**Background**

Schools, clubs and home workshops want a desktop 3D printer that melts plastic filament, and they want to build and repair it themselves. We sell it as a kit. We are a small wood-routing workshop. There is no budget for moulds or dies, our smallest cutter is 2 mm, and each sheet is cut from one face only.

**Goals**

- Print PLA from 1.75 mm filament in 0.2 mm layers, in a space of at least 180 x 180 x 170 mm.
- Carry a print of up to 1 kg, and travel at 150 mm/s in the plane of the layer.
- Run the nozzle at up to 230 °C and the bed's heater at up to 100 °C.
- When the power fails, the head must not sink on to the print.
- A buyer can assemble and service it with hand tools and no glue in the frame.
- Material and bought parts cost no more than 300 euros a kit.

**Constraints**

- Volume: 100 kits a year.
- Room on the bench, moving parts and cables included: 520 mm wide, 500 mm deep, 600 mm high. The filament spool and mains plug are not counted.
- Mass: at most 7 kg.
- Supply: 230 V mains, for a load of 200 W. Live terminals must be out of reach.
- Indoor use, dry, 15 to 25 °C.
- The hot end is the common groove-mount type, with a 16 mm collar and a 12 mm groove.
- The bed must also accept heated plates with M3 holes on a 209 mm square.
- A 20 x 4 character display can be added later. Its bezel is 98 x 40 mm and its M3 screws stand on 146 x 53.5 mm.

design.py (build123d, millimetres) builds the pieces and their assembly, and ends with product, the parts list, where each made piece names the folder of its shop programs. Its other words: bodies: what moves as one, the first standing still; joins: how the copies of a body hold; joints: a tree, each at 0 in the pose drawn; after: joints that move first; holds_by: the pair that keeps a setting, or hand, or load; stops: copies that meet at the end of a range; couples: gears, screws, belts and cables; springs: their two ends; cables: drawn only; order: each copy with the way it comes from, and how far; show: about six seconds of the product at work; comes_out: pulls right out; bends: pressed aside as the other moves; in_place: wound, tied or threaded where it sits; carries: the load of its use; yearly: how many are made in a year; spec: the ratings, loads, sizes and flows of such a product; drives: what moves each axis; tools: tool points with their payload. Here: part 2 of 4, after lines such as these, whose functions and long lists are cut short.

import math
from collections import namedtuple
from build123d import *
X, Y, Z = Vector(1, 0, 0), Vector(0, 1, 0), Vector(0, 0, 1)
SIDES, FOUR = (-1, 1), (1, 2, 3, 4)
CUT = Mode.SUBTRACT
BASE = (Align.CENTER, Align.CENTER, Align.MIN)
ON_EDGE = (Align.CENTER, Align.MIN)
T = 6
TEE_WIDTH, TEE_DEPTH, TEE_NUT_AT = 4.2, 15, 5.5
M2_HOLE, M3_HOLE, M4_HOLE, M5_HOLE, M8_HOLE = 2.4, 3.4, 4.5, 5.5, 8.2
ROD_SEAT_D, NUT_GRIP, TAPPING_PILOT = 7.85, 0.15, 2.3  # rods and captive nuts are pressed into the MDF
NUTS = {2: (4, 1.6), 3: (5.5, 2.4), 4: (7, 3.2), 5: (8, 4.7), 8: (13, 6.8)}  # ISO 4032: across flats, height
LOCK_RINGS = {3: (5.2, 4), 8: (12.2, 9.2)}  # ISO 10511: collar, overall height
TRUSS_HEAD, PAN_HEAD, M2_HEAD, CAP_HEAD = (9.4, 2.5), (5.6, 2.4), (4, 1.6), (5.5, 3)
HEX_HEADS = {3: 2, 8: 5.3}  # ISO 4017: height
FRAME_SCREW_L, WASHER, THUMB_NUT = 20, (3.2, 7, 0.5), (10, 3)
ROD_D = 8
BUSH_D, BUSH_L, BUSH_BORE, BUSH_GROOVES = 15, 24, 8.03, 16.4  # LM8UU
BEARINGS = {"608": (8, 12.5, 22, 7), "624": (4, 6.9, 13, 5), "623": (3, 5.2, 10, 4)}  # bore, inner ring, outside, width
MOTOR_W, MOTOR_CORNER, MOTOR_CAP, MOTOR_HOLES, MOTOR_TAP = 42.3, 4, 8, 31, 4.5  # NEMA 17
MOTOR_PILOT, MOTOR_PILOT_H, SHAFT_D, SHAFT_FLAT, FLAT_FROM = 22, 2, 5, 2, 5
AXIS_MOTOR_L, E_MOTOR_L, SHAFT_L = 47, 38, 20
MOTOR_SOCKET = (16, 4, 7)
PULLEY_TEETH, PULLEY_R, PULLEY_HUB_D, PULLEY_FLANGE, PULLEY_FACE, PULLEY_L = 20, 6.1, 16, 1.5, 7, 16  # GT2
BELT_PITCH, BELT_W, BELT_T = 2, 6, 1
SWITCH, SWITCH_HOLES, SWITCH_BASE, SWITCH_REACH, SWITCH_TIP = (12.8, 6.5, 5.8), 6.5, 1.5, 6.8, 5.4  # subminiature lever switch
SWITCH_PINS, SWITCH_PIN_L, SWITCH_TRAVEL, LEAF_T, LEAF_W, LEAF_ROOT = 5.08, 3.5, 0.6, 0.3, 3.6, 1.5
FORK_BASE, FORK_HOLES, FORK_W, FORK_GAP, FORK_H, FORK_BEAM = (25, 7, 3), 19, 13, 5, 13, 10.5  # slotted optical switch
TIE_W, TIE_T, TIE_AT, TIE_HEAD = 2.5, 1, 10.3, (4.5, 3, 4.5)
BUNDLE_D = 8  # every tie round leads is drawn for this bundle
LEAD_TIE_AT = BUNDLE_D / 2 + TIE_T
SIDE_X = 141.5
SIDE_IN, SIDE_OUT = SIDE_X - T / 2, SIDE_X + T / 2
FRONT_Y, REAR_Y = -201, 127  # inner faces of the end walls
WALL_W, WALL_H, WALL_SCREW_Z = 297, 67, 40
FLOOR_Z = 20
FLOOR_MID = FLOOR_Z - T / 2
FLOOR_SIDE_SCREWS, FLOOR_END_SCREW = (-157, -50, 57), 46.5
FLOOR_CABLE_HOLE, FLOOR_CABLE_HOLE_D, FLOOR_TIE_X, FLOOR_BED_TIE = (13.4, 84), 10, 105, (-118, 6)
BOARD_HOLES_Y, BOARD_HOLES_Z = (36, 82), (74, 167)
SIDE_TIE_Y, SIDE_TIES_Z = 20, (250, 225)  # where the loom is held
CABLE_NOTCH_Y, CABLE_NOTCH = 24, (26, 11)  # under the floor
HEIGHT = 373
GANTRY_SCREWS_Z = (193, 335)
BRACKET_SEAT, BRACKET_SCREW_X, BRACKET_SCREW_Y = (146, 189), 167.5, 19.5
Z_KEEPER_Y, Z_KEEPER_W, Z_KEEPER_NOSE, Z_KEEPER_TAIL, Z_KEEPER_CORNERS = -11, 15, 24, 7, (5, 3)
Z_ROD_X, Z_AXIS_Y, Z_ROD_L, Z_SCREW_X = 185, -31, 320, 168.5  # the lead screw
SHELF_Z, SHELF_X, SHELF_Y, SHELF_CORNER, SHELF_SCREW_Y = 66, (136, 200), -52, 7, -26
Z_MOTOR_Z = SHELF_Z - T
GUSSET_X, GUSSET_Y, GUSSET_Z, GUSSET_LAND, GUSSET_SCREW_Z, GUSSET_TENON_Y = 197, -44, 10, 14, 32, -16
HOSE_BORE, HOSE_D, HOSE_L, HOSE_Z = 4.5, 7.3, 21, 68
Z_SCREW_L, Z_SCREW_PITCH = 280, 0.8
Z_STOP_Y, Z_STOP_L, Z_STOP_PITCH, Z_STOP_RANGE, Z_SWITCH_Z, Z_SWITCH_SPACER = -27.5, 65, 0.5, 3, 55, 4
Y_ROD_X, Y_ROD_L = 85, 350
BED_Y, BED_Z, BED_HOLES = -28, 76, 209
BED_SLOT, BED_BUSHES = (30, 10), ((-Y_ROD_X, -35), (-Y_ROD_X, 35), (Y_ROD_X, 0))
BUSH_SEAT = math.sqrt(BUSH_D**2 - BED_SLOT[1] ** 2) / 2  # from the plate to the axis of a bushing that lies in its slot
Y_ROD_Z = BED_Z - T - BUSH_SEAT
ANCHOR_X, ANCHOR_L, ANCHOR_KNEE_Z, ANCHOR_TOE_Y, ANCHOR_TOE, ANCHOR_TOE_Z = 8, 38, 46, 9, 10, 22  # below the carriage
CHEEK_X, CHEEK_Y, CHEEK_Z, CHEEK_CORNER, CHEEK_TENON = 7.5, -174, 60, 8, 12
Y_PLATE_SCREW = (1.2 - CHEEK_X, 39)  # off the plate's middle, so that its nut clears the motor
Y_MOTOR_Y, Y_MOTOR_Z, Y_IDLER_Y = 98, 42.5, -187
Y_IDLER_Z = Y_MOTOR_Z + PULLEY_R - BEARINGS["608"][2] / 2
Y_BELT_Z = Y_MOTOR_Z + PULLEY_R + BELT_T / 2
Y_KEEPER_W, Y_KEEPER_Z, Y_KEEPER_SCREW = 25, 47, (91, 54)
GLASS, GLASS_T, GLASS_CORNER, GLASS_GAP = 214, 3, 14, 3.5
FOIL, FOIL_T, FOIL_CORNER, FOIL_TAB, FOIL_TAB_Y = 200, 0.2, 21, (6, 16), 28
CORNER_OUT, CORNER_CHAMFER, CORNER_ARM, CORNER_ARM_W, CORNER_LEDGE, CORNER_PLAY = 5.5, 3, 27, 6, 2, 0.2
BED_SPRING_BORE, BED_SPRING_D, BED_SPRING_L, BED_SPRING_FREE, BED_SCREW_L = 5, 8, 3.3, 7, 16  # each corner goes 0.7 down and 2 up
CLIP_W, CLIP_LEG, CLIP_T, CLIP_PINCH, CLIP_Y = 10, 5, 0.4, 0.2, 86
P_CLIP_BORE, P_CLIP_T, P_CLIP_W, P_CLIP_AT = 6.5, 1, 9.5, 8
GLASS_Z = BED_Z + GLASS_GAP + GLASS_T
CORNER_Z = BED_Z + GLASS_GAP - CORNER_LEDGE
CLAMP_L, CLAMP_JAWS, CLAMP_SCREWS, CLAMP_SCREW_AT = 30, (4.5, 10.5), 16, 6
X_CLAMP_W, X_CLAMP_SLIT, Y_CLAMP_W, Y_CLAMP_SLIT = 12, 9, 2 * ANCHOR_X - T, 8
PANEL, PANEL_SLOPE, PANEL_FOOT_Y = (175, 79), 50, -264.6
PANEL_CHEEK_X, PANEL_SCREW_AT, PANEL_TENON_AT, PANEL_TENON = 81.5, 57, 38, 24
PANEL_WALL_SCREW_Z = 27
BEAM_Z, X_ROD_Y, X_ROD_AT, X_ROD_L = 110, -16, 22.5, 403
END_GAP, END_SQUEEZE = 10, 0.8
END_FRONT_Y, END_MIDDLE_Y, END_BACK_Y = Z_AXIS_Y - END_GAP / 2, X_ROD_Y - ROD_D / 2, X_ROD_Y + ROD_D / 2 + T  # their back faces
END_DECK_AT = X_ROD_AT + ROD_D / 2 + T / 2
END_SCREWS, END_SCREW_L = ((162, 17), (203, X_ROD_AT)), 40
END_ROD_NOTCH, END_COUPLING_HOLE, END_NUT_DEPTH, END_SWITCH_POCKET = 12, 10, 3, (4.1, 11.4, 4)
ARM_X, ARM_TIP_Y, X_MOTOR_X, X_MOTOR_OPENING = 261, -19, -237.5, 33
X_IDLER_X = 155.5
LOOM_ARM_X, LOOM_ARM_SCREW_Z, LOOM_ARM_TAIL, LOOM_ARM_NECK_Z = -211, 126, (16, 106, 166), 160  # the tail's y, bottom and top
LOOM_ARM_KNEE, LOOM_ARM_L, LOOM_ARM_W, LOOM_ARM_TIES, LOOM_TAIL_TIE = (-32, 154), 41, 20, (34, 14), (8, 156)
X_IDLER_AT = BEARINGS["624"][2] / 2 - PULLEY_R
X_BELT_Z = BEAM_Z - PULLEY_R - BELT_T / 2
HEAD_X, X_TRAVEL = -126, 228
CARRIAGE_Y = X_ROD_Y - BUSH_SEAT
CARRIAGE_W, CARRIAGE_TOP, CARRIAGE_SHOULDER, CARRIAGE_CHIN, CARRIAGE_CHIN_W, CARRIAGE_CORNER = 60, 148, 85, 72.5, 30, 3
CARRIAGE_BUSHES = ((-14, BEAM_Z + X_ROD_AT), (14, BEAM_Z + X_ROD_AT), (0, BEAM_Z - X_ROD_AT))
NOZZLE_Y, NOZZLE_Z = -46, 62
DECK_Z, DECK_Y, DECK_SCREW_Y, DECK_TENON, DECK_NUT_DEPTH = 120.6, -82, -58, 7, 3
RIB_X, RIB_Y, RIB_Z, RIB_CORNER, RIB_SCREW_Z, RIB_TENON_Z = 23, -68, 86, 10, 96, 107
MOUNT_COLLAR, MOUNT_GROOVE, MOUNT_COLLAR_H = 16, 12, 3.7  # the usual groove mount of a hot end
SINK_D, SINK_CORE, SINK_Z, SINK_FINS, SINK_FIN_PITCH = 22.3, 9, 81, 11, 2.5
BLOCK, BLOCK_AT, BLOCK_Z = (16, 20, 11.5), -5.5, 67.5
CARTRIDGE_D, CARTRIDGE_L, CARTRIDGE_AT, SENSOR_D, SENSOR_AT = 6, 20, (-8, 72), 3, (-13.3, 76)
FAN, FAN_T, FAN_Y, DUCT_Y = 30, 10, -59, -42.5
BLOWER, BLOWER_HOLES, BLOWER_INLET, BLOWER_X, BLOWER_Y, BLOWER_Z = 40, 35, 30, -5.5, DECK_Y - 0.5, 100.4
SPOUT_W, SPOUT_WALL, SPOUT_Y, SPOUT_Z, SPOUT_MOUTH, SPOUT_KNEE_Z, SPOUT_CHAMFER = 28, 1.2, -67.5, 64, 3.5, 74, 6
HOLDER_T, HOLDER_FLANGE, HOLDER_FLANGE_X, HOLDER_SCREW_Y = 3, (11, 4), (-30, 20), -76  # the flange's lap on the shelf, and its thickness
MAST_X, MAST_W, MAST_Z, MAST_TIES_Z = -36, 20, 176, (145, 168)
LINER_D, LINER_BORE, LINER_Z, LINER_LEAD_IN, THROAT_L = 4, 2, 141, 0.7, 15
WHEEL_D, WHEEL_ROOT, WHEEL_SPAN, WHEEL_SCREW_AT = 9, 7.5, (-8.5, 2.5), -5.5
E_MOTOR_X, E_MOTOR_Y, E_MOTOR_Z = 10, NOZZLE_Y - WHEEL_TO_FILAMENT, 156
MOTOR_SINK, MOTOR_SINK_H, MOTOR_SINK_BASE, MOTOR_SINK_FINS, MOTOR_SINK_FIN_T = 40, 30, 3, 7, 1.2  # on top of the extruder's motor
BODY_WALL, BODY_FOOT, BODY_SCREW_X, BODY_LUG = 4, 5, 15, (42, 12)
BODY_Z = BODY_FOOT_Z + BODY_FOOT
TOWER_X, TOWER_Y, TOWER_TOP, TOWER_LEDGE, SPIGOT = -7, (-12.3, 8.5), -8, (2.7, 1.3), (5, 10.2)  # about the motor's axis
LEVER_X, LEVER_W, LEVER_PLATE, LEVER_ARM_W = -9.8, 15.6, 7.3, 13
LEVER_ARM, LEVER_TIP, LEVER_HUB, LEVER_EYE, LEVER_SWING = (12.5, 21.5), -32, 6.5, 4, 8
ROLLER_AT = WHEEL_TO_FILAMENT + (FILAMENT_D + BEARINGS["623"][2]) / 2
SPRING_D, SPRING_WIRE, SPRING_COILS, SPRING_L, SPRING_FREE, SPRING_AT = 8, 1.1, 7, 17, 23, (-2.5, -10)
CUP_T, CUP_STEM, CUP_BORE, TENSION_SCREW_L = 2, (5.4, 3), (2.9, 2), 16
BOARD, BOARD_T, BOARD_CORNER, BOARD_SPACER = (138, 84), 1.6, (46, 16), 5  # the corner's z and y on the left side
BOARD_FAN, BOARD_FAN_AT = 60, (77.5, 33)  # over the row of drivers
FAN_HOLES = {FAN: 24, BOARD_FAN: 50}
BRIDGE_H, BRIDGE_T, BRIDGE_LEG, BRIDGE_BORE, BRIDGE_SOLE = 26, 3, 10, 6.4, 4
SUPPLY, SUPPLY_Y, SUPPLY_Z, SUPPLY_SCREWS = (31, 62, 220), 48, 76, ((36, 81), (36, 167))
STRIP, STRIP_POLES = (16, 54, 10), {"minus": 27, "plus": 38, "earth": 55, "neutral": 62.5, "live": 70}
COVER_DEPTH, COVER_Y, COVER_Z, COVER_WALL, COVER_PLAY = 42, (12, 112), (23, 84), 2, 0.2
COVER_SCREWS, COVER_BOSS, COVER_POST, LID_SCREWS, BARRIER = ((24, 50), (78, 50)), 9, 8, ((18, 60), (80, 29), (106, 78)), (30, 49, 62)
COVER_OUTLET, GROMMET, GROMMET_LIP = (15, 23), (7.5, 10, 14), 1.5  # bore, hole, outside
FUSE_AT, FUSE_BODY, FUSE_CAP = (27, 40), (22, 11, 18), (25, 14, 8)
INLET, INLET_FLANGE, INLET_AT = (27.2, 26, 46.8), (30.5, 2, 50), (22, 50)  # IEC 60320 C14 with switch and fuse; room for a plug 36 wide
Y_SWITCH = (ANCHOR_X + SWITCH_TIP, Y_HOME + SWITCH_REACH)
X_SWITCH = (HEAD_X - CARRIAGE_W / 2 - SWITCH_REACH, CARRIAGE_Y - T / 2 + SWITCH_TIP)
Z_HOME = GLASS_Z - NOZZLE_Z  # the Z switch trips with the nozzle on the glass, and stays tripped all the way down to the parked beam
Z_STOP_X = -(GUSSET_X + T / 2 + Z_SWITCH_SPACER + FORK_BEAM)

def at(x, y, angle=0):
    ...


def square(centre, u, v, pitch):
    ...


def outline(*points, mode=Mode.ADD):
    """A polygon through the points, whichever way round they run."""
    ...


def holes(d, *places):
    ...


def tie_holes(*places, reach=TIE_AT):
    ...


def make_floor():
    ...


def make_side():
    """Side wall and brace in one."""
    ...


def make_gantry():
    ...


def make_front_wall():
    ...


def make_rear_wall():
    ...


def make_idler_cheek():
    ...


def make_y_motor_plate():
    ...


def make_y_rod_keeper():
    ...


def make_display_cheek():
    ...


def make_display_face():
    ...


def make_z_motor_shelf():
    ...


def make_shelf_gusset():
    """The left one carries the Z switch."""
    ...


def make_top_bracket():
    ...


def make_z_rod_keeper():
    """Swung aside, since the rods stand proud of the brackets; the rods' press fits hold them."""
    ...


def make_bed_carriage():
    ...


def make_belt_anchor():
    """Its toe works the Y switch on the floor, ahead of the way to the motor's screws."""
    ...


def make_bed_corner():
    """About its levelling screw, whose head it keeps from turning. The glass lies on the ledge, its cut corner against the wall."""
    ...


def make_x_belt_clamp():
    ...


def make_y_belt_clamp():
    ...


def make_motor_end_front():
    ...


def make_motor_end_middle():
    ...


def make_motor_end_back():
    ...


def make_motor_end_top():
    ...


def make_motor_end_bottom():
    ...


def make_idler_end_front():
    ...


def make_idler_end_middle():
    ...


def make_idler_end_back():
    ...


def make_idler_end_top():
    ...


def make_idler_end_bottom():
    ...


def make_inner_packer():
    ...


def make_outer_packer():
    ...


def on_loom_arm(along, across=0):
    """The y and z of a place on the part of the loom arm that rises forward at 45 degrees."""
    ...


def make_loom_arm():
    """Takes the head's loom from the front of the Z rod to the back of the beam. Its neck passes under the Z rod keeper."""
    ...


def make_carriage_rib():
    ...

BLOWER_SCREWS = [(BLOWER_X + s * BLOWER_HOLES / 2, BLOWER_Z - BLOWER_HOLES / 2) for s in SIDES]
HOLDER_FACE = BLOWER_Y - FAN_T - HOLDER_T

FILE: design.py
def make_blower_holder():
    """A plate that hangs from the shelf: its spout aims the blower under the heater block, and its mast holds the loom high above the belt."""
    front, seat, wall = HOLDER_FACE, BLOWER_Y - FAN_T, SPOUT_WALL
    left, right, low = BLOWER_X - BLOWER / 2, BLOWER_X + BLOWER / 2, BLOWER_Z - BLOWER / 2
    lap, flange_top = DECK_Y + HOLDER_FLANGE[0], DECK_Z + HOLDER_FLANGE[1]
    mast_left, mast_right = MAST_X - MAST_W / 2, MAST_X + MAST_W / 2
    face = Plane.XZ.offset(-front)
    with BuildPart() as holder:
        with BuildSketch(face):
            outline((left, low - HOLDER_T), (right, low - HOLDER_T), (right, DECK_Z - HOLDER_FLANGE_X[1] + right), (HOLDER_FLANGE_X[1], DECK_Z),
                    (mast_right, DECK_Z), (mast_right, low))
            holes(BLOWER_INLET, (BLOWER_X, BLOWER_Z))
            holes(M2_HOLE, *BLOWER_SCREWS)
        extrude(amount=-HOLDER_T)
        with BuildSketch(face) as mast:
            outline((mast_right, DECK_Z - MAST_W), (mast_right, MAST_Z), (mast_left, MAST_Z), (mast_left, DECK_Z))
            chamfer(mast.vertices().group_by(Axis.Y)[-1], CARRIAGE_CORNER)
            tie_holes(*[at(MAST_X, z, 90) for z in MAST_TIES_Z], reach=LEAD_TIE_AT)
        extrude(amount=-T)
        with BuildSketch(Plane.XY.offset(DECK_Z)):
            outline(*[(x, y) for x, ys in zip(HOLDER_FLANGE_X, ((front, lap), (lap, front))) for y in ys])
            holes(M3_HOLE, *[(s * BODY_SCREW_X, HOLDER_SCREW_Y) for s in SIDES])
        extrude(amount=flange_top - DECK_Z)
        with BuildSketch(Plane.YZ):
            outline((front, low), (front, SPOUT_Z + SPOUT_CHAMFER), (front + SPOUT_CHAMFER, SPOUT_Z), (SPOUT_Y, SPOUT_Z),
                    (SPOUT_Y, SPOUT_Z + SPOUT_MOUTH + 2 * wall), (BLOWER_Y, SPOUT_KNEE_Z + wall), (BLOWER_Y, low))
        extrude(amount=SPOUT_W / 2, both=True)
        with BuildSketch(Plane.YZ.offset(wall / 2)):  # two passages, with a vane between them
            outline((seat, low), (seat, SPOUT_Z + SPOUT_CHAMFER), (seat + SPOUT_CHAMFER - wall, SPOUT_Z + wall), (SPOUT_Y, SPOUT_Z + wall),
                    (SPOUT_Y, SPOUT_Z + wall + SPOUT_MOUTH), (BLOWER_Y - wall, SPOUT_KNEE_Z), (BLOWER_Y - wall, low))
        passage = extrude(amount=SPOUT_W / 2 - 1.5 * wall, mode=Mode.PRIVATE)
        add([passage, passage.mirror(Plane.YZ)], mode=CUT)
    return holder.part


# ---------------------------------------------------------------- electrics

BOARD_HOLES = [(z - BOARD_CORNER[0], y - BOARD_CORNER[1]) for z in BOARD_HOLES_Z for y in BOARD_HOLES_Y]


def make_controller_board():
    with BuildPart() as board:
        with BuildSketch():
            Rectangle(*BOARD, align=Align.MIN)
            holes(3.2, *BOARD_HOLES)
        extrude(amount=BOARD_T)
    return board.part


BRIDGE_LEGS = BOARD_HOLES[::2]


def make_fan_bridge():
    """Stands on two of the board's screws, and holds the fan over the drivers' heat sinks."""
    with BuildPart() as bridge:
        with BuildSketch(Plane.XY.offset(BRIDGE_H)) as deck:
            with Locations(BOARD_FAN_AT):
                RectangleRounded(BOARD_FAN, BOARD_FAN, 4)
            with Locations(*BRIDGE_LEGS):
                Circle(BRIDGE_LEG / 2 + 1)
            make_hull(deck.edges())
            holes(BOARD_FAN - 3, BOARD_FAN_AT)
            holes(M3_HOLE, *square(BOARD_FAN_AT, X, Y, FAN_HOLES[BOARD_FAN]))
        extrude(amount=BRIDGE_T)
        with Locations(*BRIDGE_LEGS):
            Cylinder(BRIDGE_LEG / 2, BRIDGE_H, align=BASE)
            Cylinder(M3_HOLE / 2, BRIDGE_H, align=BASE, mode=CUT)
        with Locations(*[(*leg, BRIDGE_SOLE) for leg in BRIDGE_LEGS]):
            Cylinder(BRIDGE_BORE / 2, BRIDGE_H + BRIDGE_T, align=BASE, mode=CUT)
    return bridge.part


def cover_outline(inset=0):
    (front, back), (bottom, top) = COVER_Y, COVER_Z
    with Locations((front + inset, bottom + inset)):
        Rectangle(back - front - 2 * inset, top - bottom - 2 * inset, align=Align.MIN)


def make_terminal_cover():
    """A box round the supply's terminals, open toward its lid, so that they are wired in place. A barrier parts mains from 12 V; all screws end blind."""
    wall, bottom, play = COVER_WALL, COVER_Z[0], COVER_PLAY
    with BuildPart() as cover:
        with BuildSketch(Plane.YZ):
            cover_outline()
        extrude(amount=COVER_DEPTH)
        with BuildSketch(Plane.YZ.offset(wall)):
            cover_outline(wall)
            with Locations(*LID_SCREWS):
                Rectangle(COVER_POST, COVER_POST, mode=CUT)
        extrude(amount=COVER_DEPTH, mode=CUT)
        with Locations((0, SUPPLY_Y, SUPPLY_Z)):
            Box(COVER_DEPTH, SUPPLY[1] + 2 * play, SUPPLY[2], align=(Align.MIN, Align.CENTER, Align.MIN), mode=CUT)
        with Locations((0, BARRIER[1], bottom)):
            Box(BARRIER[0], wall, BARRIER[2] - bottom, align=(Align.MIN, Align.CENTER, Align.MIN))
        with BuildSketch(Plane.YZ):
            with Locations(*COVER_SCREWS):
                Circle(COVER_POST / 2)
        extrude(amount=COVER_BOSS)
        for screws, start, depth in ((COVER_SCREWS, 0, COVER_BOSS - 1.4), (LID_SCREWS, COVER_DEPTH, -12)):
            with BuildSketch(Plane.YZ.offset(start)):
                with Locations(*screws):
                    Circle(TAPPING_PILOT / 2)
            extrude(amount=depth, mode=CUT)
        with Locations((INLET_AT[0], COVER_Y[1], INLET_AT[1])):
            Box(INLET[0] + play, 2 * wall, INLET[2] + play, mode=CUT)
        with BuildSketch(Plane.XY.offset(bottom)):
            with Locations(COVER_OUTLET):
                Circle(GROMMET[1] / 2)
            with Locations(FUSE_AT):
                Rectangle(FUSE_BODY[0] + play, FUSE_BODY[1] + play)
        extrude(amount=wall, mode=CUT)
    return cover.part


def make_terminal_lid():
    """Its tongue shuts the gap over the supply."""
    with BuildPart() as lid:
        with BuildSketch(Plane.YZ.offset(COVER_DEPTH)):
            cover_outline()
            holes(M3_HOLE, *LID_SCREWS)
        extrude(amount=COVER_WALL)
        with Locations((COVER_DEPTH, SUPPLY_Y, COVER_Z[1])):
            Box(COVER_DEPTH - SUPPLY[0] - COVER_PLAY, SUPPLY[1], COVER_WALL, align=(Align.MAX, Align.CENTER, Align.MAX))
    return lid.part


# ---------------------------------------------------------------- bought parts

def ring(bore, outside, length):
    with BuildPart() as part:
        Cylinder(outside / 2, length, align=BASE)
        Cylinder(bore / 2, length, align=BASE, mode=CUT)
    return part.part


def make_rod(d, length):
    with BuildPart() as rod:
        Cylinder(d / 2, length, align=BASE)
        chamfer(rod.edges().filter_by(GeomType.CIRCLE), d / 16)
    return rod.part


def make_screw(d, length, head, rim=0.4):
    """A screw with a domed head and a cross recess."""
    across, high = head
    with BuildPart() as screw:
        with BuildSketch(Plane.XZ):
            with BuildLine():
                Polyline((0, high), (0, -length), (0.4 * d, -length), (d / 2, 0.1 * d - length), (d / 2, 0), (across / 2, 0), (across / 2, rim * high))
                TangentArc((0, high), (across / 2, rim * high), tangent=(1, 0))
            make_face()
        revolve(axis=Axis.Z)
        with BuildSketch(Plane.XY.offset(high)):
            Rectangle(d, d / 4)
            Rectangle(d / 4, d)
        extrude(amount=-0.6 * high, mode=CUT)
    return screw.part


def make_cap_screw(d, length):
    across, high = CAP_HEAD
    with BuildPart() as screw:
        Cylinder(across / 2, high, align=BASE)
        with Locations((0, 0, -length)):
            Cylinder(d / 2, length, align=BASE)
        chamfer(screw.edges().sort_by(Axis.Z)[0], d / 10)
        with BuildSketch(Plane.XY.offset(high)):
            RegularPolygon(2.5 / 2, 6, major_radius=False)
        extrude(amount=-0.55 * high, mode=CUT)
    return screw.part


def make_set_screw(d, length):
    with BuildPart() as screw:
        with Locations((0, 0, -length)):
            Cylinder(d / 2, length, align=BASE)
        chamfer(screw.edges().sort_by(Axis.Z)[0], d / 8)
        with BuildSketch():
            RegularPolygon(d / 4, 6, major_radius=False)
        extrude(amount=-0.4 * length, mode=CUT)
    return screw.part


def make_hex_bolt(d, length):
    with BuildPart() as bolt:
        with BuildSketch():
            RegularPolygon(NUTS[d][0] / 2, 6, major_radius=False)
        extrude(amount=HEX_HEADS[d])
        with Locations((0, 0, -length)):
            Cylinder(d / 2, length, align=BASE)
    return bolt.part


def make_nut(d, lock=False):
    flats, height = NUTS[d]
    with BuildPart() as nut:
        with BuildSketch():
            RegularPolygon(flats / 2, 6, major_radius=False)
        extrude(amount=height)
        if lock:
            Cylinder(LOCK_RINGS[d][0] / 2, LOCK_RINGS[d][1], align=BASE)
        Hole(d / 2)
    return nut.part


def make_thumb_nut():
    across, high = THUMB_NUT
    with BuildPart() as nut:
        with BuildSketch():
            Circle(across / 2)
            with PolarLocations(across / 2, 20):
                Circle(0.4, mode=CUT)
            Circle(3 / 2, mode=CUT)
        extrude(amount=high)
    return nut.part


def make_bearing(name):
    """Inner and outer ring."""
    bore, middle, outside, width = BEARINGS[name]
    return ring(bore, middle, width), ring(middle, outside, width)


def make_bushing():
    with BuildPart() as bushing:
        with BuildSketch(Plane.XZ):
            with Locations((BUSH_BORE / 2, 0)):
                Rectangle((BUSH_D - BUSH_BORE) / 2, BUSH_L, align=(Align.MIN, Align.CENTER))
            with Locations(*[(BUSH_D / 2, s * BUSH_GROOVES / 2) for s in SIDES]):
                Rectangle(0.7, 1.1, mode=CUT)
        revolve(axis=Axis.Z)
    return bushing.part


def cable_tie(d, seat, reach, head):
    """A tie drawn tight round something on the z axis, through two holes of a plate that lies toward +y."""
    inside, top = reach - TIE_T / 2, seat + T
    with BuildPart() as tie:
        with BuildSketch():
            for grow, mode in ((TIE_T, Mode.ADD), (0, CUT)):
                r, x = d / 2 + grow, inside + grow
                turn = math.atan2(seat, x) - math.acos(r / math.hypot(x, seat))
                touch = (r * math.cos(turn), r * math.sin(turn))
                half = (touch, (x, seat), (x, top + grow))
                outline(*half, *[(-u, v) for u, v in half[::-1]], mode=mode)
                Circle(r, mode=mode)
        extrude(amount=TIE_W / 2, both=True)
        with Locations(head):
            Box(*TIE_HEAD)
    return tie.part


def make_tie():
    return cable_tie(BUSH_D, BUSH_SEAT, TIE_AT, at(0, -(BUSH_D + TIE_T + TIE_HEAD[1]) / 2))


def make_lead_tie():
    return cable_tie(BUNDLE_D, BUNDLE_D / 2, LEAD_TIE_AT, at(LEAD_TIE_AT + TIE_HEAD[1] / 2, TIE_T / 2, 90))


def make_stator(length):
    """A NEMA 17 motor's case: the face at z = 0, the socket toward +y."""
    with BuildPart() as stator:
        for start, depth, corner in ((0, MOTOR_CAP, MOTOR_CORNER), (0, length, 1.5 * MOTOR_CORNER), (MOTOR_CAP - length, MOTOR_CAP, MOTOR_CORNER)):
            with BuildSketch(Plane.XY.offset(start)) as section:
                Rectangle(MOTOR_W, MOTOR_W)
                chamfer(section.vertices(), corner)
            extrude(amount=-depth)
        Cylinder(MOTOR_PILOT / 2, MOTOR_PILOT_H, align=BASE)
        with Locations((0, MOTOR_W / 2, -length)):
            Box(*MOTOR_SOCKET, align=(Align.CENTER, Align.MIN, Align.MIN))
        with Locations((0, 0, MOTOR_CAP / 2 - length)):
            Cylinder(SHAFT_D / 2 + 0.02, length, align=BASE, mode=CUT)
        with BuildSketch():
            with GridLocations(MOTOR_HOLES, MOTOR_HOLES, 2, 2):
                Circle(3 / 2)
        extrude(amount=-MOTOR_TAP - 1, mode=CUT)
    return stator.part


def make_rotor(length, shaft):
    with BuildPart() as rotor:
        with Locations((0, 0, MOTOR_CAP / 2 - length)):
            Cylinder(SHAFT_D / 2, length + shaft - MOTOR_CAP / 2, align=BASE)
        chamfer(rotor.edges().sort_by(Axis.Z)[-1], 0.3)
        with Locations((SHAFT_FLAT, 0, FLAT_FROM)):
            Box(SHAFT_D, SHAFT_D, shaft, align=(Align.MIN, Align.CENTER, Align.MIN), mode=CUT)
    return rotor.part


def make_motor_heat_sink():
    """Keeps the extruder's motor, and the drive wheel on its shaft, from softening the filament. Its fins run along the head's travel."""
    pitch = (MOTOR_SINK - MOTOR_SINK_FIN_T) / (MOTOR_SINK_FINS - 1)
    with BuildPart() as sink:
        with BuildSketch(Plane.YZ):
            Rectangle(MOTOR_SINK, MOTOR_SINK_BASE, align=ON_EDGE)
            with GridLocations(pitch, 0, MOTOR_SINK_FINS, 1):
                Rectangle(MOTOR_SINK_FIN_T, MOTOR_SINK_H, align=ON_EDGE)
        extrude(amount=MOTOR_SINK)
    return sink.part


PULLEY_MIDDLE = PULLEY_FLANGE + PULLEY_FACE / 2
PULLEY_SCREW_AT = (PULLEY_FLANGE + PULLEY_FACE + PULLEY_L) / 2


def make_pulley():
    hub = PULLEY_FLANGE + PULLEY_FACE
    with BuildPart() as pulley:
        with BuildSketch():
            Circle(PULLEY_R)
            with PolarLocations(PULLEY_R - 0.2, PULLEY_TEETH):
                Circle(0.55, mode=CUT)
        extrude(amount=hub)
        Cylinder(PULLEY_HUB_D / 2, PULLEY_FLANGE, align=BASE)
        with Locations((0, 0, hub)):
            Cylinder(PULLEY_HUB_D / 2, PULLEY_L - hub, align=BASE)
        Hole(SHAFT_D / 2)
        with BuildSketch(Plane.YZ):
            with Locations((0, PULLEY_SCREW_AT)):
                Circle(3 / 2)
        extrude(amount=PULLEY_HUB_D, mode=CUT)
    return pulley.part


def make_belt(pulley, idler, idler_r):
    """The band round a pulley and an idler, given by their centres."""
    a, b = Vector(pulley), Vector(idler)
    way = (b - a).normalized()
    lean = math.degrees(math.acos((PULLEY_R - idler_r) / (b - a).length))
    normals = [way.rotate(Axis.Z, s * lean) for s in SIDES]
    with BuildPart() as belt:
        for grow, mode in ((BELT_T, Mode.ADD), (0, CUT)):
            r0, r1 = PULLEY_R + grow, idler_r + grow
            with BuildSketch():
                with BuildLine():
                    ThreePointArc(a + normals[0] * r0, a - way * r0, a + normals[1] * r0)
                    Line(a + normals[1] * r0, b + normals[1] * r1)
                    ThreePointArc(b + normals[1] * r1, b + way * r1, b + normals[0] * r1)
                    Line(b + normals[0] * r1, a + normals[0] * r0)
                make_face()
            extrude(amount=BELT_W / 2, both=True, mode=mode)
    return belt.part


def make_switch():
    """A lever switch on its side, its pins toward -y."""
    length, height, width = SWITCH
    with BuildPart() as switch:
        with BuildSketch():
            with Locations((0, -SWITCH_BASE)):
                Rectangle(length, height, align=ON_EDGE)
            holes(2.3, *[(s * SWITCH_HOLES / 2, 0) for s in SIDES])
        extrude(amount=width)
        with Locations(*[(k * SWITCH_PINS, -SWITCH_BASE, width / 2) for k in (-1, 0, 1)]):
            Box(0.9, SWITCH_PIN_L, 0.4, align=(Align.CENTER, Align.MAX, Align.CENTER))
        with Locations((-SWITCH_TIP, LEAF_ROOT, width / 2)):
            Box(LEAF_T, height, LEAF_W, align=(Align.MIN, Align.MIN, Align.CENTER), mode=CUT)
    return switch.part


def make_switch_lever():
    """Its leaf, where it is first touched."""
    knee = SWITCH[1] - SWITCH_BASE + 0.5
    with BuildPart() as lever:
        with BuildSketch(Plane.XY.offset(SWITCH[2] / 2)):
            outline((-SWITCH_TIP, LEAF_ROOT), (LEAF_T - SWITCH_TIP, LEAF_ROOT), (LEAF_T - SWITCH_TIP, knee), (SWITCH_TIP - 1, SWITCH_REACH - LEAF_T),
                    (SWITCH_TIP + 1, SWITCH_REACH - LEAF_T), (SWITCH_TIP + 1, SWITCH_REACH), (SWITCH_TIP - 1, SWITCH_REACH), (-SWITCH_TIP, knee + LEAF_T))
        extrude(amount=LEAF_W / 2, both=True)
    return lever.part


def make_optical_switch():
    """A fork on a base; the light crosses its gap along x."""
    with BuildPart() as switch:
        with BuildSketch():
            Rectangle(*FORK_BASE[:2])
            holes(2.3, *[(s * FORK_HOLES / 2, 0) for s in SIDES])
        extrude(amount=FORK_BASE[2])
        with BuildSketch():
            Rectangle(FORK_W, FORK_BASE[1])
            Rectangle(FORK_GAP, FORK_BASE[1], mode=CUT)
        extrude(amount=FORK_H)
    return switch.part


def make_glass():
    with BuildPart() as glass:
        with BuildSketch() as pane:
            Rectangle(GLASS, GLASS)
            chamfer(pane.vertices(), GLASS_CORNER)
        extrude(amount=-GLASS_T)
    return glass.part


def make_bed_heater():
    """Its leads leave from the tab."""
    with BuildPart() as heater:
        with BuildSketch() as foil:
            Rectangle(FOIL, FOIL)
            chamfer(foil.vertices(), FOIL_CORNER)
            with Locations((-FOIL / 2, FOIL_TAB_Y)):
                Rectangle(2 * FOIL_TAB[0], FOIL_TAB[1])
        extrude(amount=-FOIL_T)
    return heater.part


def make_glass_clip():
    mouth = CORNER_LEDGE + GLASS_T - CLIP_PINCH
    with BuildPart() as clip:
        with BuildSketch(Plane.XZ):
            with Locations((-CLIP_LEG, 0)):
                Rectangle(CLIP_LEG + CLIP_T, mouth + 2 * CLIP_T, align=(Align.MIN, Align.CENTER))
                Rectangle(CLIP_LEG, mouth, align=(Align.MIN, Align.CENTER), mode=CUT)
        extrude(amount=CLIP_W / 2, both=True)
    return clip.part


def make_p_clip():
    """About its screw, hanging under z = 0."""
    outside = P_CLIP_BORE / 2 + P_CLIP_T
    with BuildPart() as clip:
        with BuildSketch(Plane.XZ):
            outline((-P_CLIP_AT / 2, 0), (P_CLIP_AT, 0), (P_CLIP_AT, -2 * P_CLIP_T), (-P_CLIP_AT / 2, -2 * P_CLIP_T))
            with Locations((P_CLIP_AT, -outside)):
                Circle(outside)
                Circle(P_CLIP_BORE / 2, mode=CUT)
        extrude(amount=P_CLIP_W / 2, both=True)
        Hole(M3_HOLE / 2)
    return clip.part


def make_drive_wheel():
    with BuildPart() as wheel:
        with BuildSketch(Plane.XZ):
            outline((SHAFT_D / 2, -WHEEL_SPAN[1]), (WHEEL_D / 2, -WHEEL_SPAN[1]), (WHEEL_D / 2, -WHEEL_SPAN[0]), (SHAFT_D / 2, -WHEEL_SPAN[0]))
            holes(4, (WHEEL_ROOT / 2 + 2, 0))
        revolve(axis=Axis.Z)
        with BuildSketch(Plane.YZ):
            with Locations((0, -WHEEL_SCREW_AT)):
                Circle(3 / 2)
        extrude(amount=WHEEL_D, mode=CUT)
    return wheel.part


def make_heat_sink():
    neck = DECK_Z - T
    with BuildPart() as sink:
        with Locations((0, 0, SINK_Z)):
            Cylinder(SINK_CORE / 2, neck - SINK_Z, align=BASE)
        with Locations(*[(0, 0, SINK_Z + k * SINK_FIN_PITCH) for k in range(SINK_FINS)]):
            Cylinder(SINK_D / 2, 1, align=BASE)
        for z, d, length in ((neck - 3, MOUNT_COLLAR, 3), (neck, MOUNT_GROOVE, T), (DECK_Z, MOUNT_COLLAR, MOUNT_COLLAR_H)):
            with Locations((0, 0, z)):
                Cylinder(d / 2, length, align=BASE)
        with Locations((0, 0, SINK_Z)):
            Cylinder(LINER_D / 2, DECK_Z, align=BASE, mode=CUT)
            Cylinder(7 / 2, THROAT_L, align=BASE, mode=CUT)
    return sink.part


MELT_Z = BLOCK_Z + BLOCK[2] - 5  # where the nozzle meets the heat break


def make_heat_break():
    with BuildPart() as throat:
        for z, d, length in ((MELT_Z, 6, 5), (MELT_Z, 2.8, SINK_Z - MELT_Z), (SINK_Z, 7, THROAT_L)):
            with Locations((0, 0, z)):
                Cylinder(d / 2, length, align=BASE)
        with Locations((0, 0, MELT_Z)):
            Cylinder(LINER_BORE / 2, SINK_Z, align=BASE, mode=CUT)
    return throat.part


def make_liner():
    """Its top is countersunk."""
    with BuildPart() as liner:
        with BuildSketch(Plane.XZ):
            outline((LINER_BORE / 2, SINK_Z + THROAT_L), (LINER_D / 2, SINK_Z + THROAT_L), (LINER_D / 2, LINER_Z),
                    (LINER_BORE / 2 + LINER_LEAD_IN, LINER_Z), (LINER_BORE / 2, LINER_Z - 2 * LINER_LEAD_IN))
        revolve(axis=Axis.Z)
    return liner.part


def make_heater_block():
    with BuildPart() as block:
        with Locations((0, BLOCK_AT, BLOCK_Z)):
            Box(*BLOCK, align=BASE)
        with Locations((0, 0, BLOCK_Z)):
            Cylinder(6 / 2, BLOCK[2], align=BASE, mode=CUT)
        with BuildSketch(Plane.YZ):
            for place, d in ((CARTRIDGE_AT, CARTRIDGE_D), (SENSOR_AT, SENSOR_D)):
                with Locations(place):
                    Circle(d / 2)
        extrude(amount=BLOCK[0], both=True, mode=CUT)
    return block.part


def make_nozzle():
    with BuildPart() as nozzle:
        with BuildSketch(Plane.XY.offset(NOZZLE_Z + 2)):
            RegularPolygon(7 / 2, 6, major_radius=False)
        extrude(amount=3)
        with BuildSketch(Plane.XZ):
            outline((0, NOZZLE_Z), (0.5, NOZZLE_Z), (2, NOZZLE_Z + 2), (3, NOZZLE_Z + 2), (3, MELT_Z), (0, MELT_Z))
        revolve(axis=Axis.Z)
        with BuildSketch(Plane.XZ):
            outline((0, NOZZLE_Z), (0.2, NOZZLE_Z), (0.2, NOZZLE_Z + 0.8), (1, NOZZLE_Z + 2), (1, MELT_Z), (0, MELT_Z))
        revolve(axis=Axis.Z, mode=CUT)
    return nozzle.part


def make_fan_duct():
    with BuildPart() as duct:
        with BuildSketch(Plane.XY.offset(SINK_Z)):
            with Locations((0, FAN_Y - NOZZLE_Y)):
                Rectangle(FAN, DUCT_Y - FAN_Y, align=ON_EDGE)
            Circle(SINK_D / 2, mode=CUT)
        extrude(amount=FAN)
        with BuildSketch(Plane.XZ):
            with Locations((0, SINK_Z + FAN / 2)):
                Circle(FAN / 2 - 1.5)
        extrude(amount=FAN, mode=CUT)
    return duct.part


def make_fan(size):
    with BuildPart() as fan:
        with BuildSketch():
            RectangleRounded(size, size, size / 15)
            Circle(size / 2 - 1, mode=CUT)
            Circle(size / 4)
            with PolarLocations(0.36 * size, 7):
                Rectangle(size / 3.5, 1.2, rotation=20)
            holes(3.2, *square((0, 0), X, Y, FAN_HOLES[size]))
        extrude(amount=FAN_T)
    return fan.part


def make_blower():
    """Its inlet faces +z, its outlet -y."""
    with BuildPart() as blower:
        with BuildSketch():
            RectangleRounded(BLOWER, BLOWER, 2)
            holes(2.3, *square((0, 0), X, Y, BLOWER_HOLES))
        extrude(amount=FAN_T)
        with BuildSketch(Plane.XY.offset(FAN_T)):
            Circle(BLOWER_INLET / 2 - 1)
            Circle(BLOWER_INLET / 4, mode=CUT)
        extrude(amount=1 - FAN_T, mode=CUT)
        with Locations((-BLOWER_X - 2, -BLOWER / 2, FAN_T / 2)):
            Box(BLOWER / 2 + 1, BLOWER / 2, FAN_T - 2, align=(Align.CENTER, Align.MIN, Align.CENTER), mode=CUT)
    return blower.part


def make_supply():
    depth, width, length = SUPPLY
    flat = (Align.MIN, Align.CENTER, Align.MIN)
    with BuildPart() as supply:
        with Locations((0, SUPPLY_Y, SUPPLY_Z)):
            Box(depth, width, length, align=flat)
        with Locations((T, SUPPLY_Y, SUPPLY_Z - STRIP[2])):
            Box(*STRIP, align=flat)
        with BuildSketch(Plane.YZ.offset(T + STRIP[0])):  # the terminals' screws, which face the lid
            with Locations(*[(y, SUPPLY_Z - STRIP[2] / 2) for y in STRIP_POLES.values()]):
                Circle(3)
        extrude(amount=2)
        with BuildSketch(Plane.YZ.offset(depth)):  # vents
            with Locations((SUPPLY_Y, SUPPLY_Z + length / 2)):
                with GridLocations(width / 2.4, 12, 2, 15):
                    SlotOverall(width / 3, 3)
        extrude(amount=-1, mode=CUT)
        with BuildSketch(Plane.YZ):
            with Locations(*SUPPLY_SCREWS):
                Circle(3 / 2)
        extrude(amount=T, mode=CUT)
    return supply.part


def make_inlet():
    """The panel's face is y = 0, the socket below, the rocker above."""
    outward = (Align.CENTER, Align.MIN, Align.CENTER)
    with BuildPart() as inlet:
        Box(*INLET, align=(Align.CENTER, Align.MAX, Align.CENTER))
        Box(*INLET_FLANGE, align=outward)
        with Locations((0, 0, 16)):
            Box(19, 5, 11, align=outward)
        with Locations((0, -14, -12)):
            Box(24, 16, 16, align=outward, mode=CUT)
            with Locations((-7, 0, -2), (7, 0, -2), (0, 0, 2)):
                Box(2, 13, 4, align=outward)
    return inlet.part


def make_fuse_holder():
    """The panel's face is z = 0, the cap over the fuse below it."""
    with BuildPart() as holder:
        Box(*FUSE_BODY, align=BASE)
        Box(*FUSE_CAP, align=(Align.CENTER, Align.CENTER, Align.MAX))
    return holder.part


def make_grommet():
    bore, hole, outside = GROMMET
    with BuildPart() as grommet:
        with BuildSketch(Plane.XZ):
            with Locations((bore / 2, -GROMMET_LIP)):
                Rectangle((outside - bore) / 2, COVER_WALL + 2 * GROMMET_LIP, align=Align.MIN)
            with Locations((hole / 2, 0)):
                Rectangle(outside, COVER_WALL, align=Align.MIN, mode=CUT)
        revolve(axis=Axis.Z)
    return grommet.part


# ---------------------------------------------------------------- places

def place(origin, axis, across=None):
    """A piece whose z points along the axis, and whose x points across."""
    return Plane(origin, x_dir=across or (Y if abs(axis.X) > 0.9 else X), z_dir=axis).location


def upright(back, x=0, z=0):
    return place((x, back, z), -Y)


def lengthwise(x, y=0):
    return place((x - T / 2, y, 0), X)


def level(top, side=1):
    """A level plate; on side -1 it is turned over."""
    return Pos(0, 0, top - T) if side > 0 else place((0, 0, top), -Z, -X)


# A screw: the middle of the face under its head, the way out, the way in which its nut comes, and how deep the nut lies.
Fixing = namedtuple("Fixing", "at out nut_from grip", defaults=(None, T + TEE_NUT_AT))
PANEL_OUT = Z.rotate(Axis.X, PANEL_SLOPE)
PANEL_PLACE = place((0, PANEL_FOOT_Y, 0), PANEL_OUT)
END_FACE, END_GRIP = END_FRONT_Y - T, END_BACK_Y - END_FRONT_Y + T
E_AXIS = Vector(HEAD_X, E_MOTOR_Y, E_MOTOR_Z)
PIVOT = E_AXIS + (0, MOTOR_HOLES / 2, MOTOR_HOLES / 2)
ROLLER = E_AXIS + Y * ROLLER_AT
DECK_TOP = BEAM_Z + END_DECK_AT + T / 2
BOARD_X, BOARD_GRIP = -SIDE_OUT - BOARD_SPACER, BOARD_T + BOARD_SPACER + T
BOARD_PLACE = place((BOARD_X, BOARD_CORNER[1], BOARD_CORNER[0]), -X, Z)
BOARD_POSTS = [(y, z) for y in BOARD_HOLES_Y for z in BOARD_HOLES_Z]
BRIDGE_PLACE = BOARD_PLACE * Pos(0, 0, BOARD_T)
BOARD_FAN_PLACE = BRIDGE_PLACE * Pos(*BOARD_FAN_AT, BRIDGE_H + BRIDGE_T)
BED_CORNERS = [at(0, BED_Y, turn) * Pos(BED_HOLES / 2, BED_HOLES / 2) for turn in (0, 90, 180, 270)]
GLASS_CLIPS = [at(0, BED_Y + s * CLIP_Y, turn) * Pos(GLASS / 2, 0, (CORNER_Z + GLASS_Z) / 2) for turn in (0, 180) for s in SIDES]
P_CLIP = Vector(-BED_HOLES / 2, BED_Y, BED_Z - T)
Z_NUT_Z = DECK_TOP - T + END_NUT_DEPTH - NUTS[5][1]
Z_SCREW_Z = Z_MOTOR_Z + SHAFT_L
Z_STOP = Vector(Z_STOP_X, Z_STOP_Y, Z_SWITCH_Z - Z_HOME)  # its tip
STOP_SPRING = Vector(Z_STOP_X, Z_STOP_Y, BEAM_Z - END_DECK_AT + T / 2)  # its foot
Z_SWITCH = place((Z_STOP_X + FORK_BEAM, Z_STOP_Y, Z_SWITCH_Z), -X)
LEVER_SPRING = E_AXIS + (*SPRING_AT, TOWER_TOP)  # its foot
CUP_TOP = LEVER_SPRING + Z * (SPRING_L + CUP_T)
TENSION_HEAD = CUP_TOP + Z * (TENSION_SCREW_L - CUP_BORE[1])
Y_MOTOR = place((-CHEEK_X - T / 2, Y_MOTOR_Y, Y_MOTOR_Z), X, Z)
X_MOTOR, X_ROTOR = (place((X_MOTOR_X, END_BACK_Y, BEAM_Z), -Y, across) for across in (X, -X))
Z_MOTORS = [place((s * Z_SCREW_X, Z_AXIS_Y, Z_MOTOR_Z), Z) for s in SIDES]
E_MOTOR, E_ROTOR = (place(E_AXIS + X * E_MOTOR_X, -X, across) for across in (-Z, Z))
AXIS_MOTORS = [X_MOTOR, Y_MOTOR, *Z_MOTORS]

PULLEYS = [X_ROTOR * Pos(0, 0, END_BACK_Y - X_ROD_Y - PULLEY_MIDDLE), Y_MOTOR * Pos(0, 0, CHEEK_X + T / 2 - PULLEY_MIDDLE)]
DRIVE_WHEEL = E_ROTOR * Pos(0, 0, E_MOTOR_X)
X_IDLER = Vector(X_IDLER_X, X_ROD_Y, BEAM_Z + X_IDLER_AT)
Y_IDLER = Vector(0, Y_IDLER_Y, Y_IDLER_Z)
HOT_END = Pos(HEAD_X, NOZZLE_Y, 0)
BED_SEATS = [place((x, BED_Y + y, Y_ROD_Z), -Y) for x, y in BED_BUSHES]
HEAD_SEATS = [place((HEAD_X + x, X_ROD_Y, z), -X, -Z) for x, z in CARRIAGE_BUSHES]
BEAM_SEATS = [Pos(s * Z_ROD_X, Z_AXIS_Y, BEAM_Z + k * BUSH_L / 2) for s in SIDES for k in SIDES]
SWITCHES = [place((*X_SWITCH, DECK_TOP), Z, -Y), place((*Y_SWITCH, FLOOR_Z), Z, -X)]
LOOM_X, UP_THE_ARM = LOOM_ARM_X - (T + BUNDLE_D) / 2, (Z - Y).normalized()
LEAD_TIES = {  # the plate, the body and the place of each tie that holds leads; its z runs toward the board
    **{f"mast {n}": ("Blower holder-1", "head", place((HEAD_X + MAST_X, HOLDER_FACE + T + BUNDLE_D / 2, z), Z, -X)) for n, z in enumerate(MAST_TIES_Z, 1)},
    **{f"arm {n}": ("Loom arm-1", "beam", place((LOOM_X, *on_loom_arm(along)), -UP_THE_ARM, UP_THE_ARM.cross(X))) for n, along in enumerate(LOOM_ARM_TIES, 1)},
    "tail": ("Loom arm-1", "beam", place((LOOM_X, *LOOM_TAIL_TIE), Y, Z)),
    **{f"side {n}": ("Side-1", "frame", place((-SIDE_OUT - BUNDLE_D / 2, SIDE_TIE_Y, z), -Z, Y)) for n, z in enumerate(SIDE_TIES_Z, 1)},
    **{name: ("Floor-1", "frame", place((s * FLOOR_TIE_X, CABLE_NOTCH_Y, FLOOR_Z - T - BUNDLE_D / 2), -X, -Y)) for name, s in zip(("left", "right"), SIDES)},
    "bed": ("Floor-1", "frame", place((*FLOOR_BED_TIE, FLOOR_Z + BUNDLE_D / 2), Y)),
}

FRAME_SCREWS = {
    "floor to sides": [Fixing((s * SIDE_OUT, y, FLOOR_MID), X * s, Z) for s in SIDES for y in FLOOR_SIDE_SCREWS],
    "gantry": [Fixing((s * SIDE_X, 0, z), -Y, X * s) for s in SIDES for z in GANTRY_SCREWS_Z],
    **{name: [f for s in SIDES for f in (Fixing((s * SIDE_X, y, WALL_SCREW_Z), out, X * -s), Fixing((s * FLOOR_END_SCREW, y, FLOOR_MID), out, -Z))]
       for name, y, out in (("front wall", FRONT_Y - T, -Y), ("rear wall", REAR_Y + T, Y))},
    "Y motor plate": [Fixing((Y_PLATE_SCREW[0], REAR_Y + T, Y_PLATE_SCREW[1]), Y, X)],
    "Y keepers": [Fixing((s * Y_KEEPER_SCREW[0], FRONT_Y - 2 * T, Y_KEEPER_SCREW[1]), -Y, Y, 2 * T) for s in SIDES],
    "display cheeks": [Fixing((s * PANEL_CHEEK_X, FRONT_Y, PANEL_WALL_SCREW_Z), Y, X * s) for s in SIDES],
    "display face": [Fixing((PANEL_PLACE * Pos(s * PANEL_CHEEK_X, PANEL_SCREW_AT, T)).position, PANEL_OUT, X * s) for s in SIDES],
    "gussets": [Fixing((s * GUSSET_X, T, GUSSET_SCREW_Z), Y, X * s) for s in SIDES],
    "shelves": [f for s in SIDES for f in (Fixing((s * SIDE_X, SHELF_SCREW_Y, SHELF_Z), Z, X * -s), Fixing((s * Z_SCREW_X, T, SHELF_Z - T / 2), Y, Z))],
    "brackets": [f for s in SIDES for f in (Fixing((s * SIDE_X, BRACKET_SCREW_Y, HEIGHT), Z, X * s), Fixing((s * BRACKET_SCREW_X, T / 2, HEIGHT), Z, Y))],
    "Z keepers": [Fixing((s * Z_ROD_X, Z_KEEPER_Y, HEIGHT + T), Z, -Z, 2 * T) for s in SIDES],
    "anchors": [Fixing((s * ANCHOR_X, BED_Y, BED_Z), Z, X * s) for s in SIDES],
    "ribs": [Fixing((HEAD_X + s * RIB_X, CARRIAGE_Y, RIB_SCREW_Z), Y, X * s) for s in SIDES],
    "extruder shelf": [Fixing((HEAD_X + s * RIB_X, DECK_SCREW_Y, DECK_Z), Z, X * s) for s in SIDES],
    "loom arm": [Fixing((LOOM_ARM_X, END_BACK_Y - T, LOOM_ARM_SCREW_Z), -Y, -X)],
}
M3_BOLTS = {
    "X end screw": [Fixing((s * x, END_FACE - WASHER[2], BEAM_Z + k * z), -Y, Y, END_GRIP + 2 * WASHER[2]) for s in SIDES for x, z in END_SCREWS for k in SIDES],
    "Y clamp screw": [Fixing((-ANCHOR_X - T / 2, BED_Y + s * CLAMP_SCREWS / 2, Y_BELT_Z + CLAMP_SCREW_AT), -X, X, Y_CLAMP_W + 2 * T) for s in SIDES],
    "X clamp screw": [Fixing((HEAD_X + s * CLAMP_SCREWS / 2, CARRIAGE_Y + X_CLAMP_W, X_BELT_Z + CLAMP_SCREW_AT), Y, -Y, X_CLAMP_W + T - NUTS[3][1])
                      for s in SIDES],
    "Extruder screw": [Fixing((HEAD_X + s * BODY_SCREW_X, NOZZLE_Y, DECK_Z - T - WASHER[2]), -Z, Z, BODY_Z - NUTS[3][1] - DECK_Z + T + WASHER[2]) for s in SIDES],
    "Holder screw": [Fixing((HEAD_X + s * BODY_SCREW_X, HOLDER_SCREW_Y, DECK_Z + HOLDER_FLANGE[1]), Z, -Z, HOLDER_FLANGE[1] + T - DECK_NUT_DEPTH) for s in SIDES],
    "Tension screw": [Fixing(TENSION_HEAD, Z, -Z, TENSION_HEAD.Z - E_MOTOR_Z - LEVER_ARM[0] - NUTS[3][1])],
    "P-clip screw": [Fixing(P_CLIP + Z * T, Z, -Z, T + 2 * P_CLIP_T)],
    "Board screw": [Fixing((BOARD_X - BOARD_T, BOARD_HOLES_Y[1], z), -X, X, BOARD_GRIP) for z in BOARD_HOLES_Z],
    "Bridge screw": [Fixing((BOARD_X - BOARD_T - BRIDGE_SOLE, BOARD_HOLES_Y[0], z), -X, X, BOARD_GRIP + BRIDGE_SOLE) for z in BOARD_HOLES_Z],
    "Fan screw": [Fixing((BOARD_FAN_PLACE * Pos(p)).position, -X, X, FAN_T + BRIDGE_T) for p in square((0, 0, FAN_T), X, Y, FAN_HOLES[BOARD_FAN])],
}
M2_BOLTS = {
    "X switch screw": [Fixing((SWITCHES[0] * Pos(s * SWITCH_HOLES / 2, 0, SWITCH[2])).position, Z, -Z, SWITCH[2] + T - END_SWITCH_POCKET[2]) for s in SIDES],
    "Y switch screw": [Fixing((SWITCHES[1] * Pos(s * SWITCH_HOLES / 2, 0, SWITCH[2])).position, Z, -Z, SWITCH[2] + T) for s in SIDES],
    "Z switch screw": [Fixing((Z_SWITCH * Pos(s * FORK_HOLES / 2, 0, FORK_BASE[2])).position, -X, X, FORK_BASE[2] + Z_SWITCH_SPACER + T) for s in SIDES],
    "Blower screw": [Fixing((HEAD_X + x, HOLDER_FACE, z), -Y, Y, HOLDER_T + FAN_T) for x, z in BLOWER_SCREWS],
}
ROLLER_BOLT = Fixing(ROLLER + X * 2.5, X, -X, 2.5 - LEVER_X)
BOLTS = {"Frame nut": FRAME_SCREWS, "M3 nut": M3_BOLTS, "M2 nut": M2_BOLTS, "Roller nut": {"Roller screw": [ROLLER_BOLT]}}
MOTOR_SEATS = [[motor * Pos(p) for p in square((0, 0, T), X, Y, MOTOR_HOLES)] for motor in AXIS_MOTORS]
SLIDING_SEATS, FIXED_SEATS = MOTOR_SEATS[0] + MOTOR_SEATS[1], MOTOR_SEATS[2] + MOTOR_SEATS[3]


def every(groups):
    return [fixing for group in groups.values() for fixing in group]


def screw_place(fixing):
    return place(fixing.at, fixing.out)


def in_slot(fixing):
    return abs(fixing.nut_from.dot(fixing.out)) < 0.5


def nut_place(fixing, across=None):
    """In a T-slot the nut's flats lie against the pocket's ends."""
    return place(Vector(fixing.at) - fixing.out * fixing.grip, -fixing.out, fixing.nut_from if in_slot(fixing) else across)


def on_flat(hub, height, length):
    """A set screw whose point bears on the flat of a motor's shaft."""
    return hub * place((SHAFT_FLAT + length, 0, height), X)


def centred(point, axis, length):
    return place(point - axis * (length / 2), axis)


if __name__ == "__main__":
    side, cheek, y_keeper, display_cheek = make_side(), make_idler_cheek(), make_y_rod_keeper(), make_display_cheek()
    shelf, gusset, bracket, z_keeper = make_z_motor_shelf(), make_shelf_gusset(), make_top_bracket(), make_z_rod_keeper()
    anchor, rib, lead_tie, hose = make_belt_anchor(), make_carriage_rib(), make_lead_tie(), ring(HOSE_BORE, HOSE_D, HOSE_L)
    bed_corner, glass_clip, inner_packer, outer_packer = make_bed_corner(), make_glass_clip(), make_inner_packer(), make_outer_packer()
    x_rod, y_rod, z_rod = make_rod(ROD_D, X_ROD_L), make_rod(ROD_D, Y_ROD_L), make_rod(ROD_D, Z_ROD_L)
    bushing, tie, pulley, switch, switch_lever = make_bushing(), make_tie(), make_pulley(), make_switch(), make_switch_lever()
    stator, rotor = make_stator(AXIS_MOTOR_L), make_rotor(AXIS_MOTOR_L, SHAFT_L)
    z_screw = make_rod(5, Z_SCREW_L).translate(Z * -Z_SCREW_L, transform=True)
    frame_screw, m4_nut, m3_nut, m5_nut = make_screw(4, FRAME_SCREW_L, TRUSS_HEAD, 0.2), make_nut(4), make_nut(3), make_nut(5)
    m3 = {length: make_screw(3, length, PAN_HEAD) for length in (8, 10, 12, 16, 20, 25, END_SCREW_L)}
    bed_screw, bed_spring, thumb_nut = make_hex_bolt(3, BED_SCREW_L), ring(BED_SPRING_BORE, BED_SPRING_D, BED_SPRING_L), make_thumb_nut()
    m2, m2_nut, cover_screw = {length: make_screw(2, length, M2_HEAD) for length in (10, 16)}, make_nut(2), make_screw(2.9, 13, PAN_HEAD)
    motor_screw, pulley_screw, washer = make_cap_screw(3, 10), make_set_screw(3, 5), ring(*WASHER)
    y_inner, y_outer = make_bearing("608")
    x_inner, x_outer = make_bearing("624")
    e_inner, e_outer = make_bearing("623")
    y_shim, y_washer, x_shim, e_shim = ring(8.1, 12, 1), ring(8.4, 16, 1.6), ring(4.1, 6.5, 1.5), ring(3.1, 5, 0.5)
    board_spacer, switch_spacer = ring(3.2, 6, BOARD_SPACER), ring(2.2, 5, Z_SWITCH_SPACER)
    z_stop = make_rod(3, Z_STOP_L).translate(Z * -Z_STOP_L, transform=True)
    cheeks_out = CHEEK_X + T / 2
    on_right_side = Pos(SIDE_OUT, 0, 0)

    assembly = Compound(children=[
        level(FLOOR_Z) * make_floor(),  # Floor-1
        *[lengthwise(s * SIDE_X) * side for s in SIDES],  # Side
        upright(T) * make_gantry(),  # Gantry-1
        upright(FRONT_Y) * make_front_wall(),  # Front wall-1
        upright(REAR_Y + T) * make_rear_wall(),  # Rear wall-1
        *[lengthwise(s * CHEEK_X) * cheek for s in SIDES],  # Idler cheek
        lengthwise(-CHEEK_X) * make_y_motor_plate(),  # Y motor plate-1
        place((0, FRONT_Y - 2 * T, 0), Y, -X) * y_keeper,  # Y rod keeper-1
        upright(FRONT_Y - T) * y_keeper,  # Y rod keeper-2
        *[lengthwise(s * PANEL_CHEEK_X) * display_cheek for s in SIDES],  # Display cheek
        PANEL_PLACE * make_display_face(),  # Display face-1
        *[lengthwise(s * GUSSET_X) * gusset for s in SIDES],  # Shelf gusset
        *[level(SHELF_Z, s) * shelf for s in SIDES],  # Z motor shelf
        *[level(HEIGHT, s) * bracket for s in SIDES],  # Top bracket
        *[Pos(s * Z_ROD_X, Z_KEEPER_Y, HEIGHT) * z_keeper for s in SIDES],  # Z rod keeper
        *[place((s * Y_ROD_X, FRONT_Y - T, Y_ROD_Z), Y) * y_rod for s in SIDES],  # Y rod
        *[Pos(s * Z_ROD_X, Z_AXIS_Y, Z_MOTOR_Z) * z_rod for s in SIDES],  # Z rod
        *[screw_place(f) * frame_screw for f in every(FRAME_SCREWS)],  # Frame screw
        *[nut_place(f) * m4_nut for f in every(FRAME_SCREWS)],  # Frame nut
        # bed
        Pos(0, BED_Y, BED_Z - T) * make_bed_carriage(),  # Bed carriage-1
        *[lengthwise(s * ANCHOR_X, BED_Y) * anchor for s in SIDES],  # Belt anchor
        *[corner * Pos(0, 0, BED_Z) * bed_spring for corner in BED_CORNERS],  # Levelling spring
        *[corner * Pos(0, 0, CORNER_Z) * bed_corner for corner in BED_CORNERS],  # Bed corner
        *[corner * Pos(0, 0, GLASS_Z - HEX_HEADS[3]) * bed_screw for corner in BED_CORNERS],  # Levelling screw
        *[corner * Pos(0, 0, BED_Z - T - THUMB_NUT[1]) * thumb_nut for corner in BED_CORNERS],  # Levelling nut
        Pos(0, BED_Y, GLASS_Z) * make_glass(),  # Bed glass-1
        Pos(0, BED_Y, GLASS_Z - GLASS_T) * make_bed_heater(),  # Bed heater-1
        *[seat * glass_clip for seat in GLASS_CLIPS],  # Glass clip
        Pos(P_CLIP) * make_p_clip(),  # P-clip-1
        # beam
        upright(END_FRONT_Y, z=BEAM_Z) * make_motor_end_front(),  # Motor end front-1
        upright(END_MIDDLE_Y, z=BEAM_Z) * make_motor_end_middle(),  # Motor end middle-1
        upright(END_BACK_Y, z=BEAM_Z) * make_motor_end_back(),  # Motor end back-1
        level(DECK_TOP, -1) * make_motor_end_top(),  # Motor end top-1
        level(DECK_TOP - 2 * END_DECK_AT, -1) * make_motor_end_bottom(),  # Motor end bottom-1
        upright(END_FRONT_Y, z=BEAM_Z) * make_idler_end_front(),  # Idler end front-1
        upright(END_MIDDLE_Y, z=BEAM_Z) * make_idler_end_middle(),  # Idler end middle-1
        upright(END_BACK_Y, z=BEAM_Z) * make_idler_end_back(),  # Idler end back-1
        level(DECK_TOP, -1) * make_idler_end_top(),  # Idler end top-1
        level(DECK_TOP - 2 * END_DECK_AT, -1) * make_idler_end_bottom(),  # Idler end bottom-1
        *[upright(END_FRONT_Y + END_GAP, s * END_SCREWS[0][0], BEAM_Z) * inner_packer for s in SIDES],  # Inner packer
        *[upright(END_FRONT_Y + END_GAP, s * END_SCREWS[1][0], BEAM_Z) * outer_packer for s in SIDES],  # Outer packer
        lengthwise(LOOM_ARM_X) * make_loom_arm(),  # Loom arm-1
        *[centred(Vector(0, X_ROD_Y, BEAM_Z + s * X_ROD_AT), X, X_ROD_L) * x_rod for s in SIDES],  # X rod
        *[seat * bushing for seat in BED_SEATS + HEAD_SEATS + BEAM_SEATS],  # Bushing
        *[seat * tie for seat in BED_SEATS + HEAD_SEATS],  # Cable tie
        # drives
        *[motor * stator for motor in AXIS_MOTORS],  # Axis motor
        *[motor * rotor for motor in (X_ROTOR, Y_MOTOR, *Z_MOTORS)],  # Axis rotor
        *[seat * washer for seat in SLIDING_SEATS],  # Motor washer
        *[seat * motor_screw for seat in [seat * Pos(0, 0, WASHER[2]) for seat in SLIDING_SEATS] + FIXED_SEATS],  # Motor screw
        *[hub * pulley for hub in PULLEYS],  # Pulley
        *[on_flat(hub, PULLEY_SCREW_AT, 5) * pulley_screw for hub in PULLEYS],  # Pulley set screw
        upright(X_ROD_Y) * make_belt((X_MOTOR_X, BEAM_Z), (X_IDLER.X, X_IDLER.Z), BEARINGS["624"][2] / 2),  # X belt-1
        place((0, 0, 0), X) * make_belt((Y_MOTOR_Y, Y_MOTOR_Z), (Y_IDLER_Y, Y_IDLER_Z), BEARINGS["608"][2] / 2),  # Y belt-1
        upright(CARRIAGE_Y + X_CLAMP_W, HEAD_X, X_BELT_Z) * make_x_belt_clamp(),  # X belt clamp-1
        place((-Y_CLAMP_W / 2, BED_Y, Y_BELT_Z), X) * make_y_belt_clamp(),  # Y belt clamp-1
        centred(X_IDLER, Y, 5) * x_inner,  # X idler inner ring-1
        centred(X_IDLER, Y, 5) * x_outer,  # X idler outer ring-1
        *[place(X_IDLER + Y * 2.5 * s, Y * s) * x_shim for s in SIDES],  # X idler shim
        place((X_IDLER.X, END_FRONT_Y, X_IDLER.Z), Y) * ring(4.2, 7, END_GAP),  # X idler spacer-1
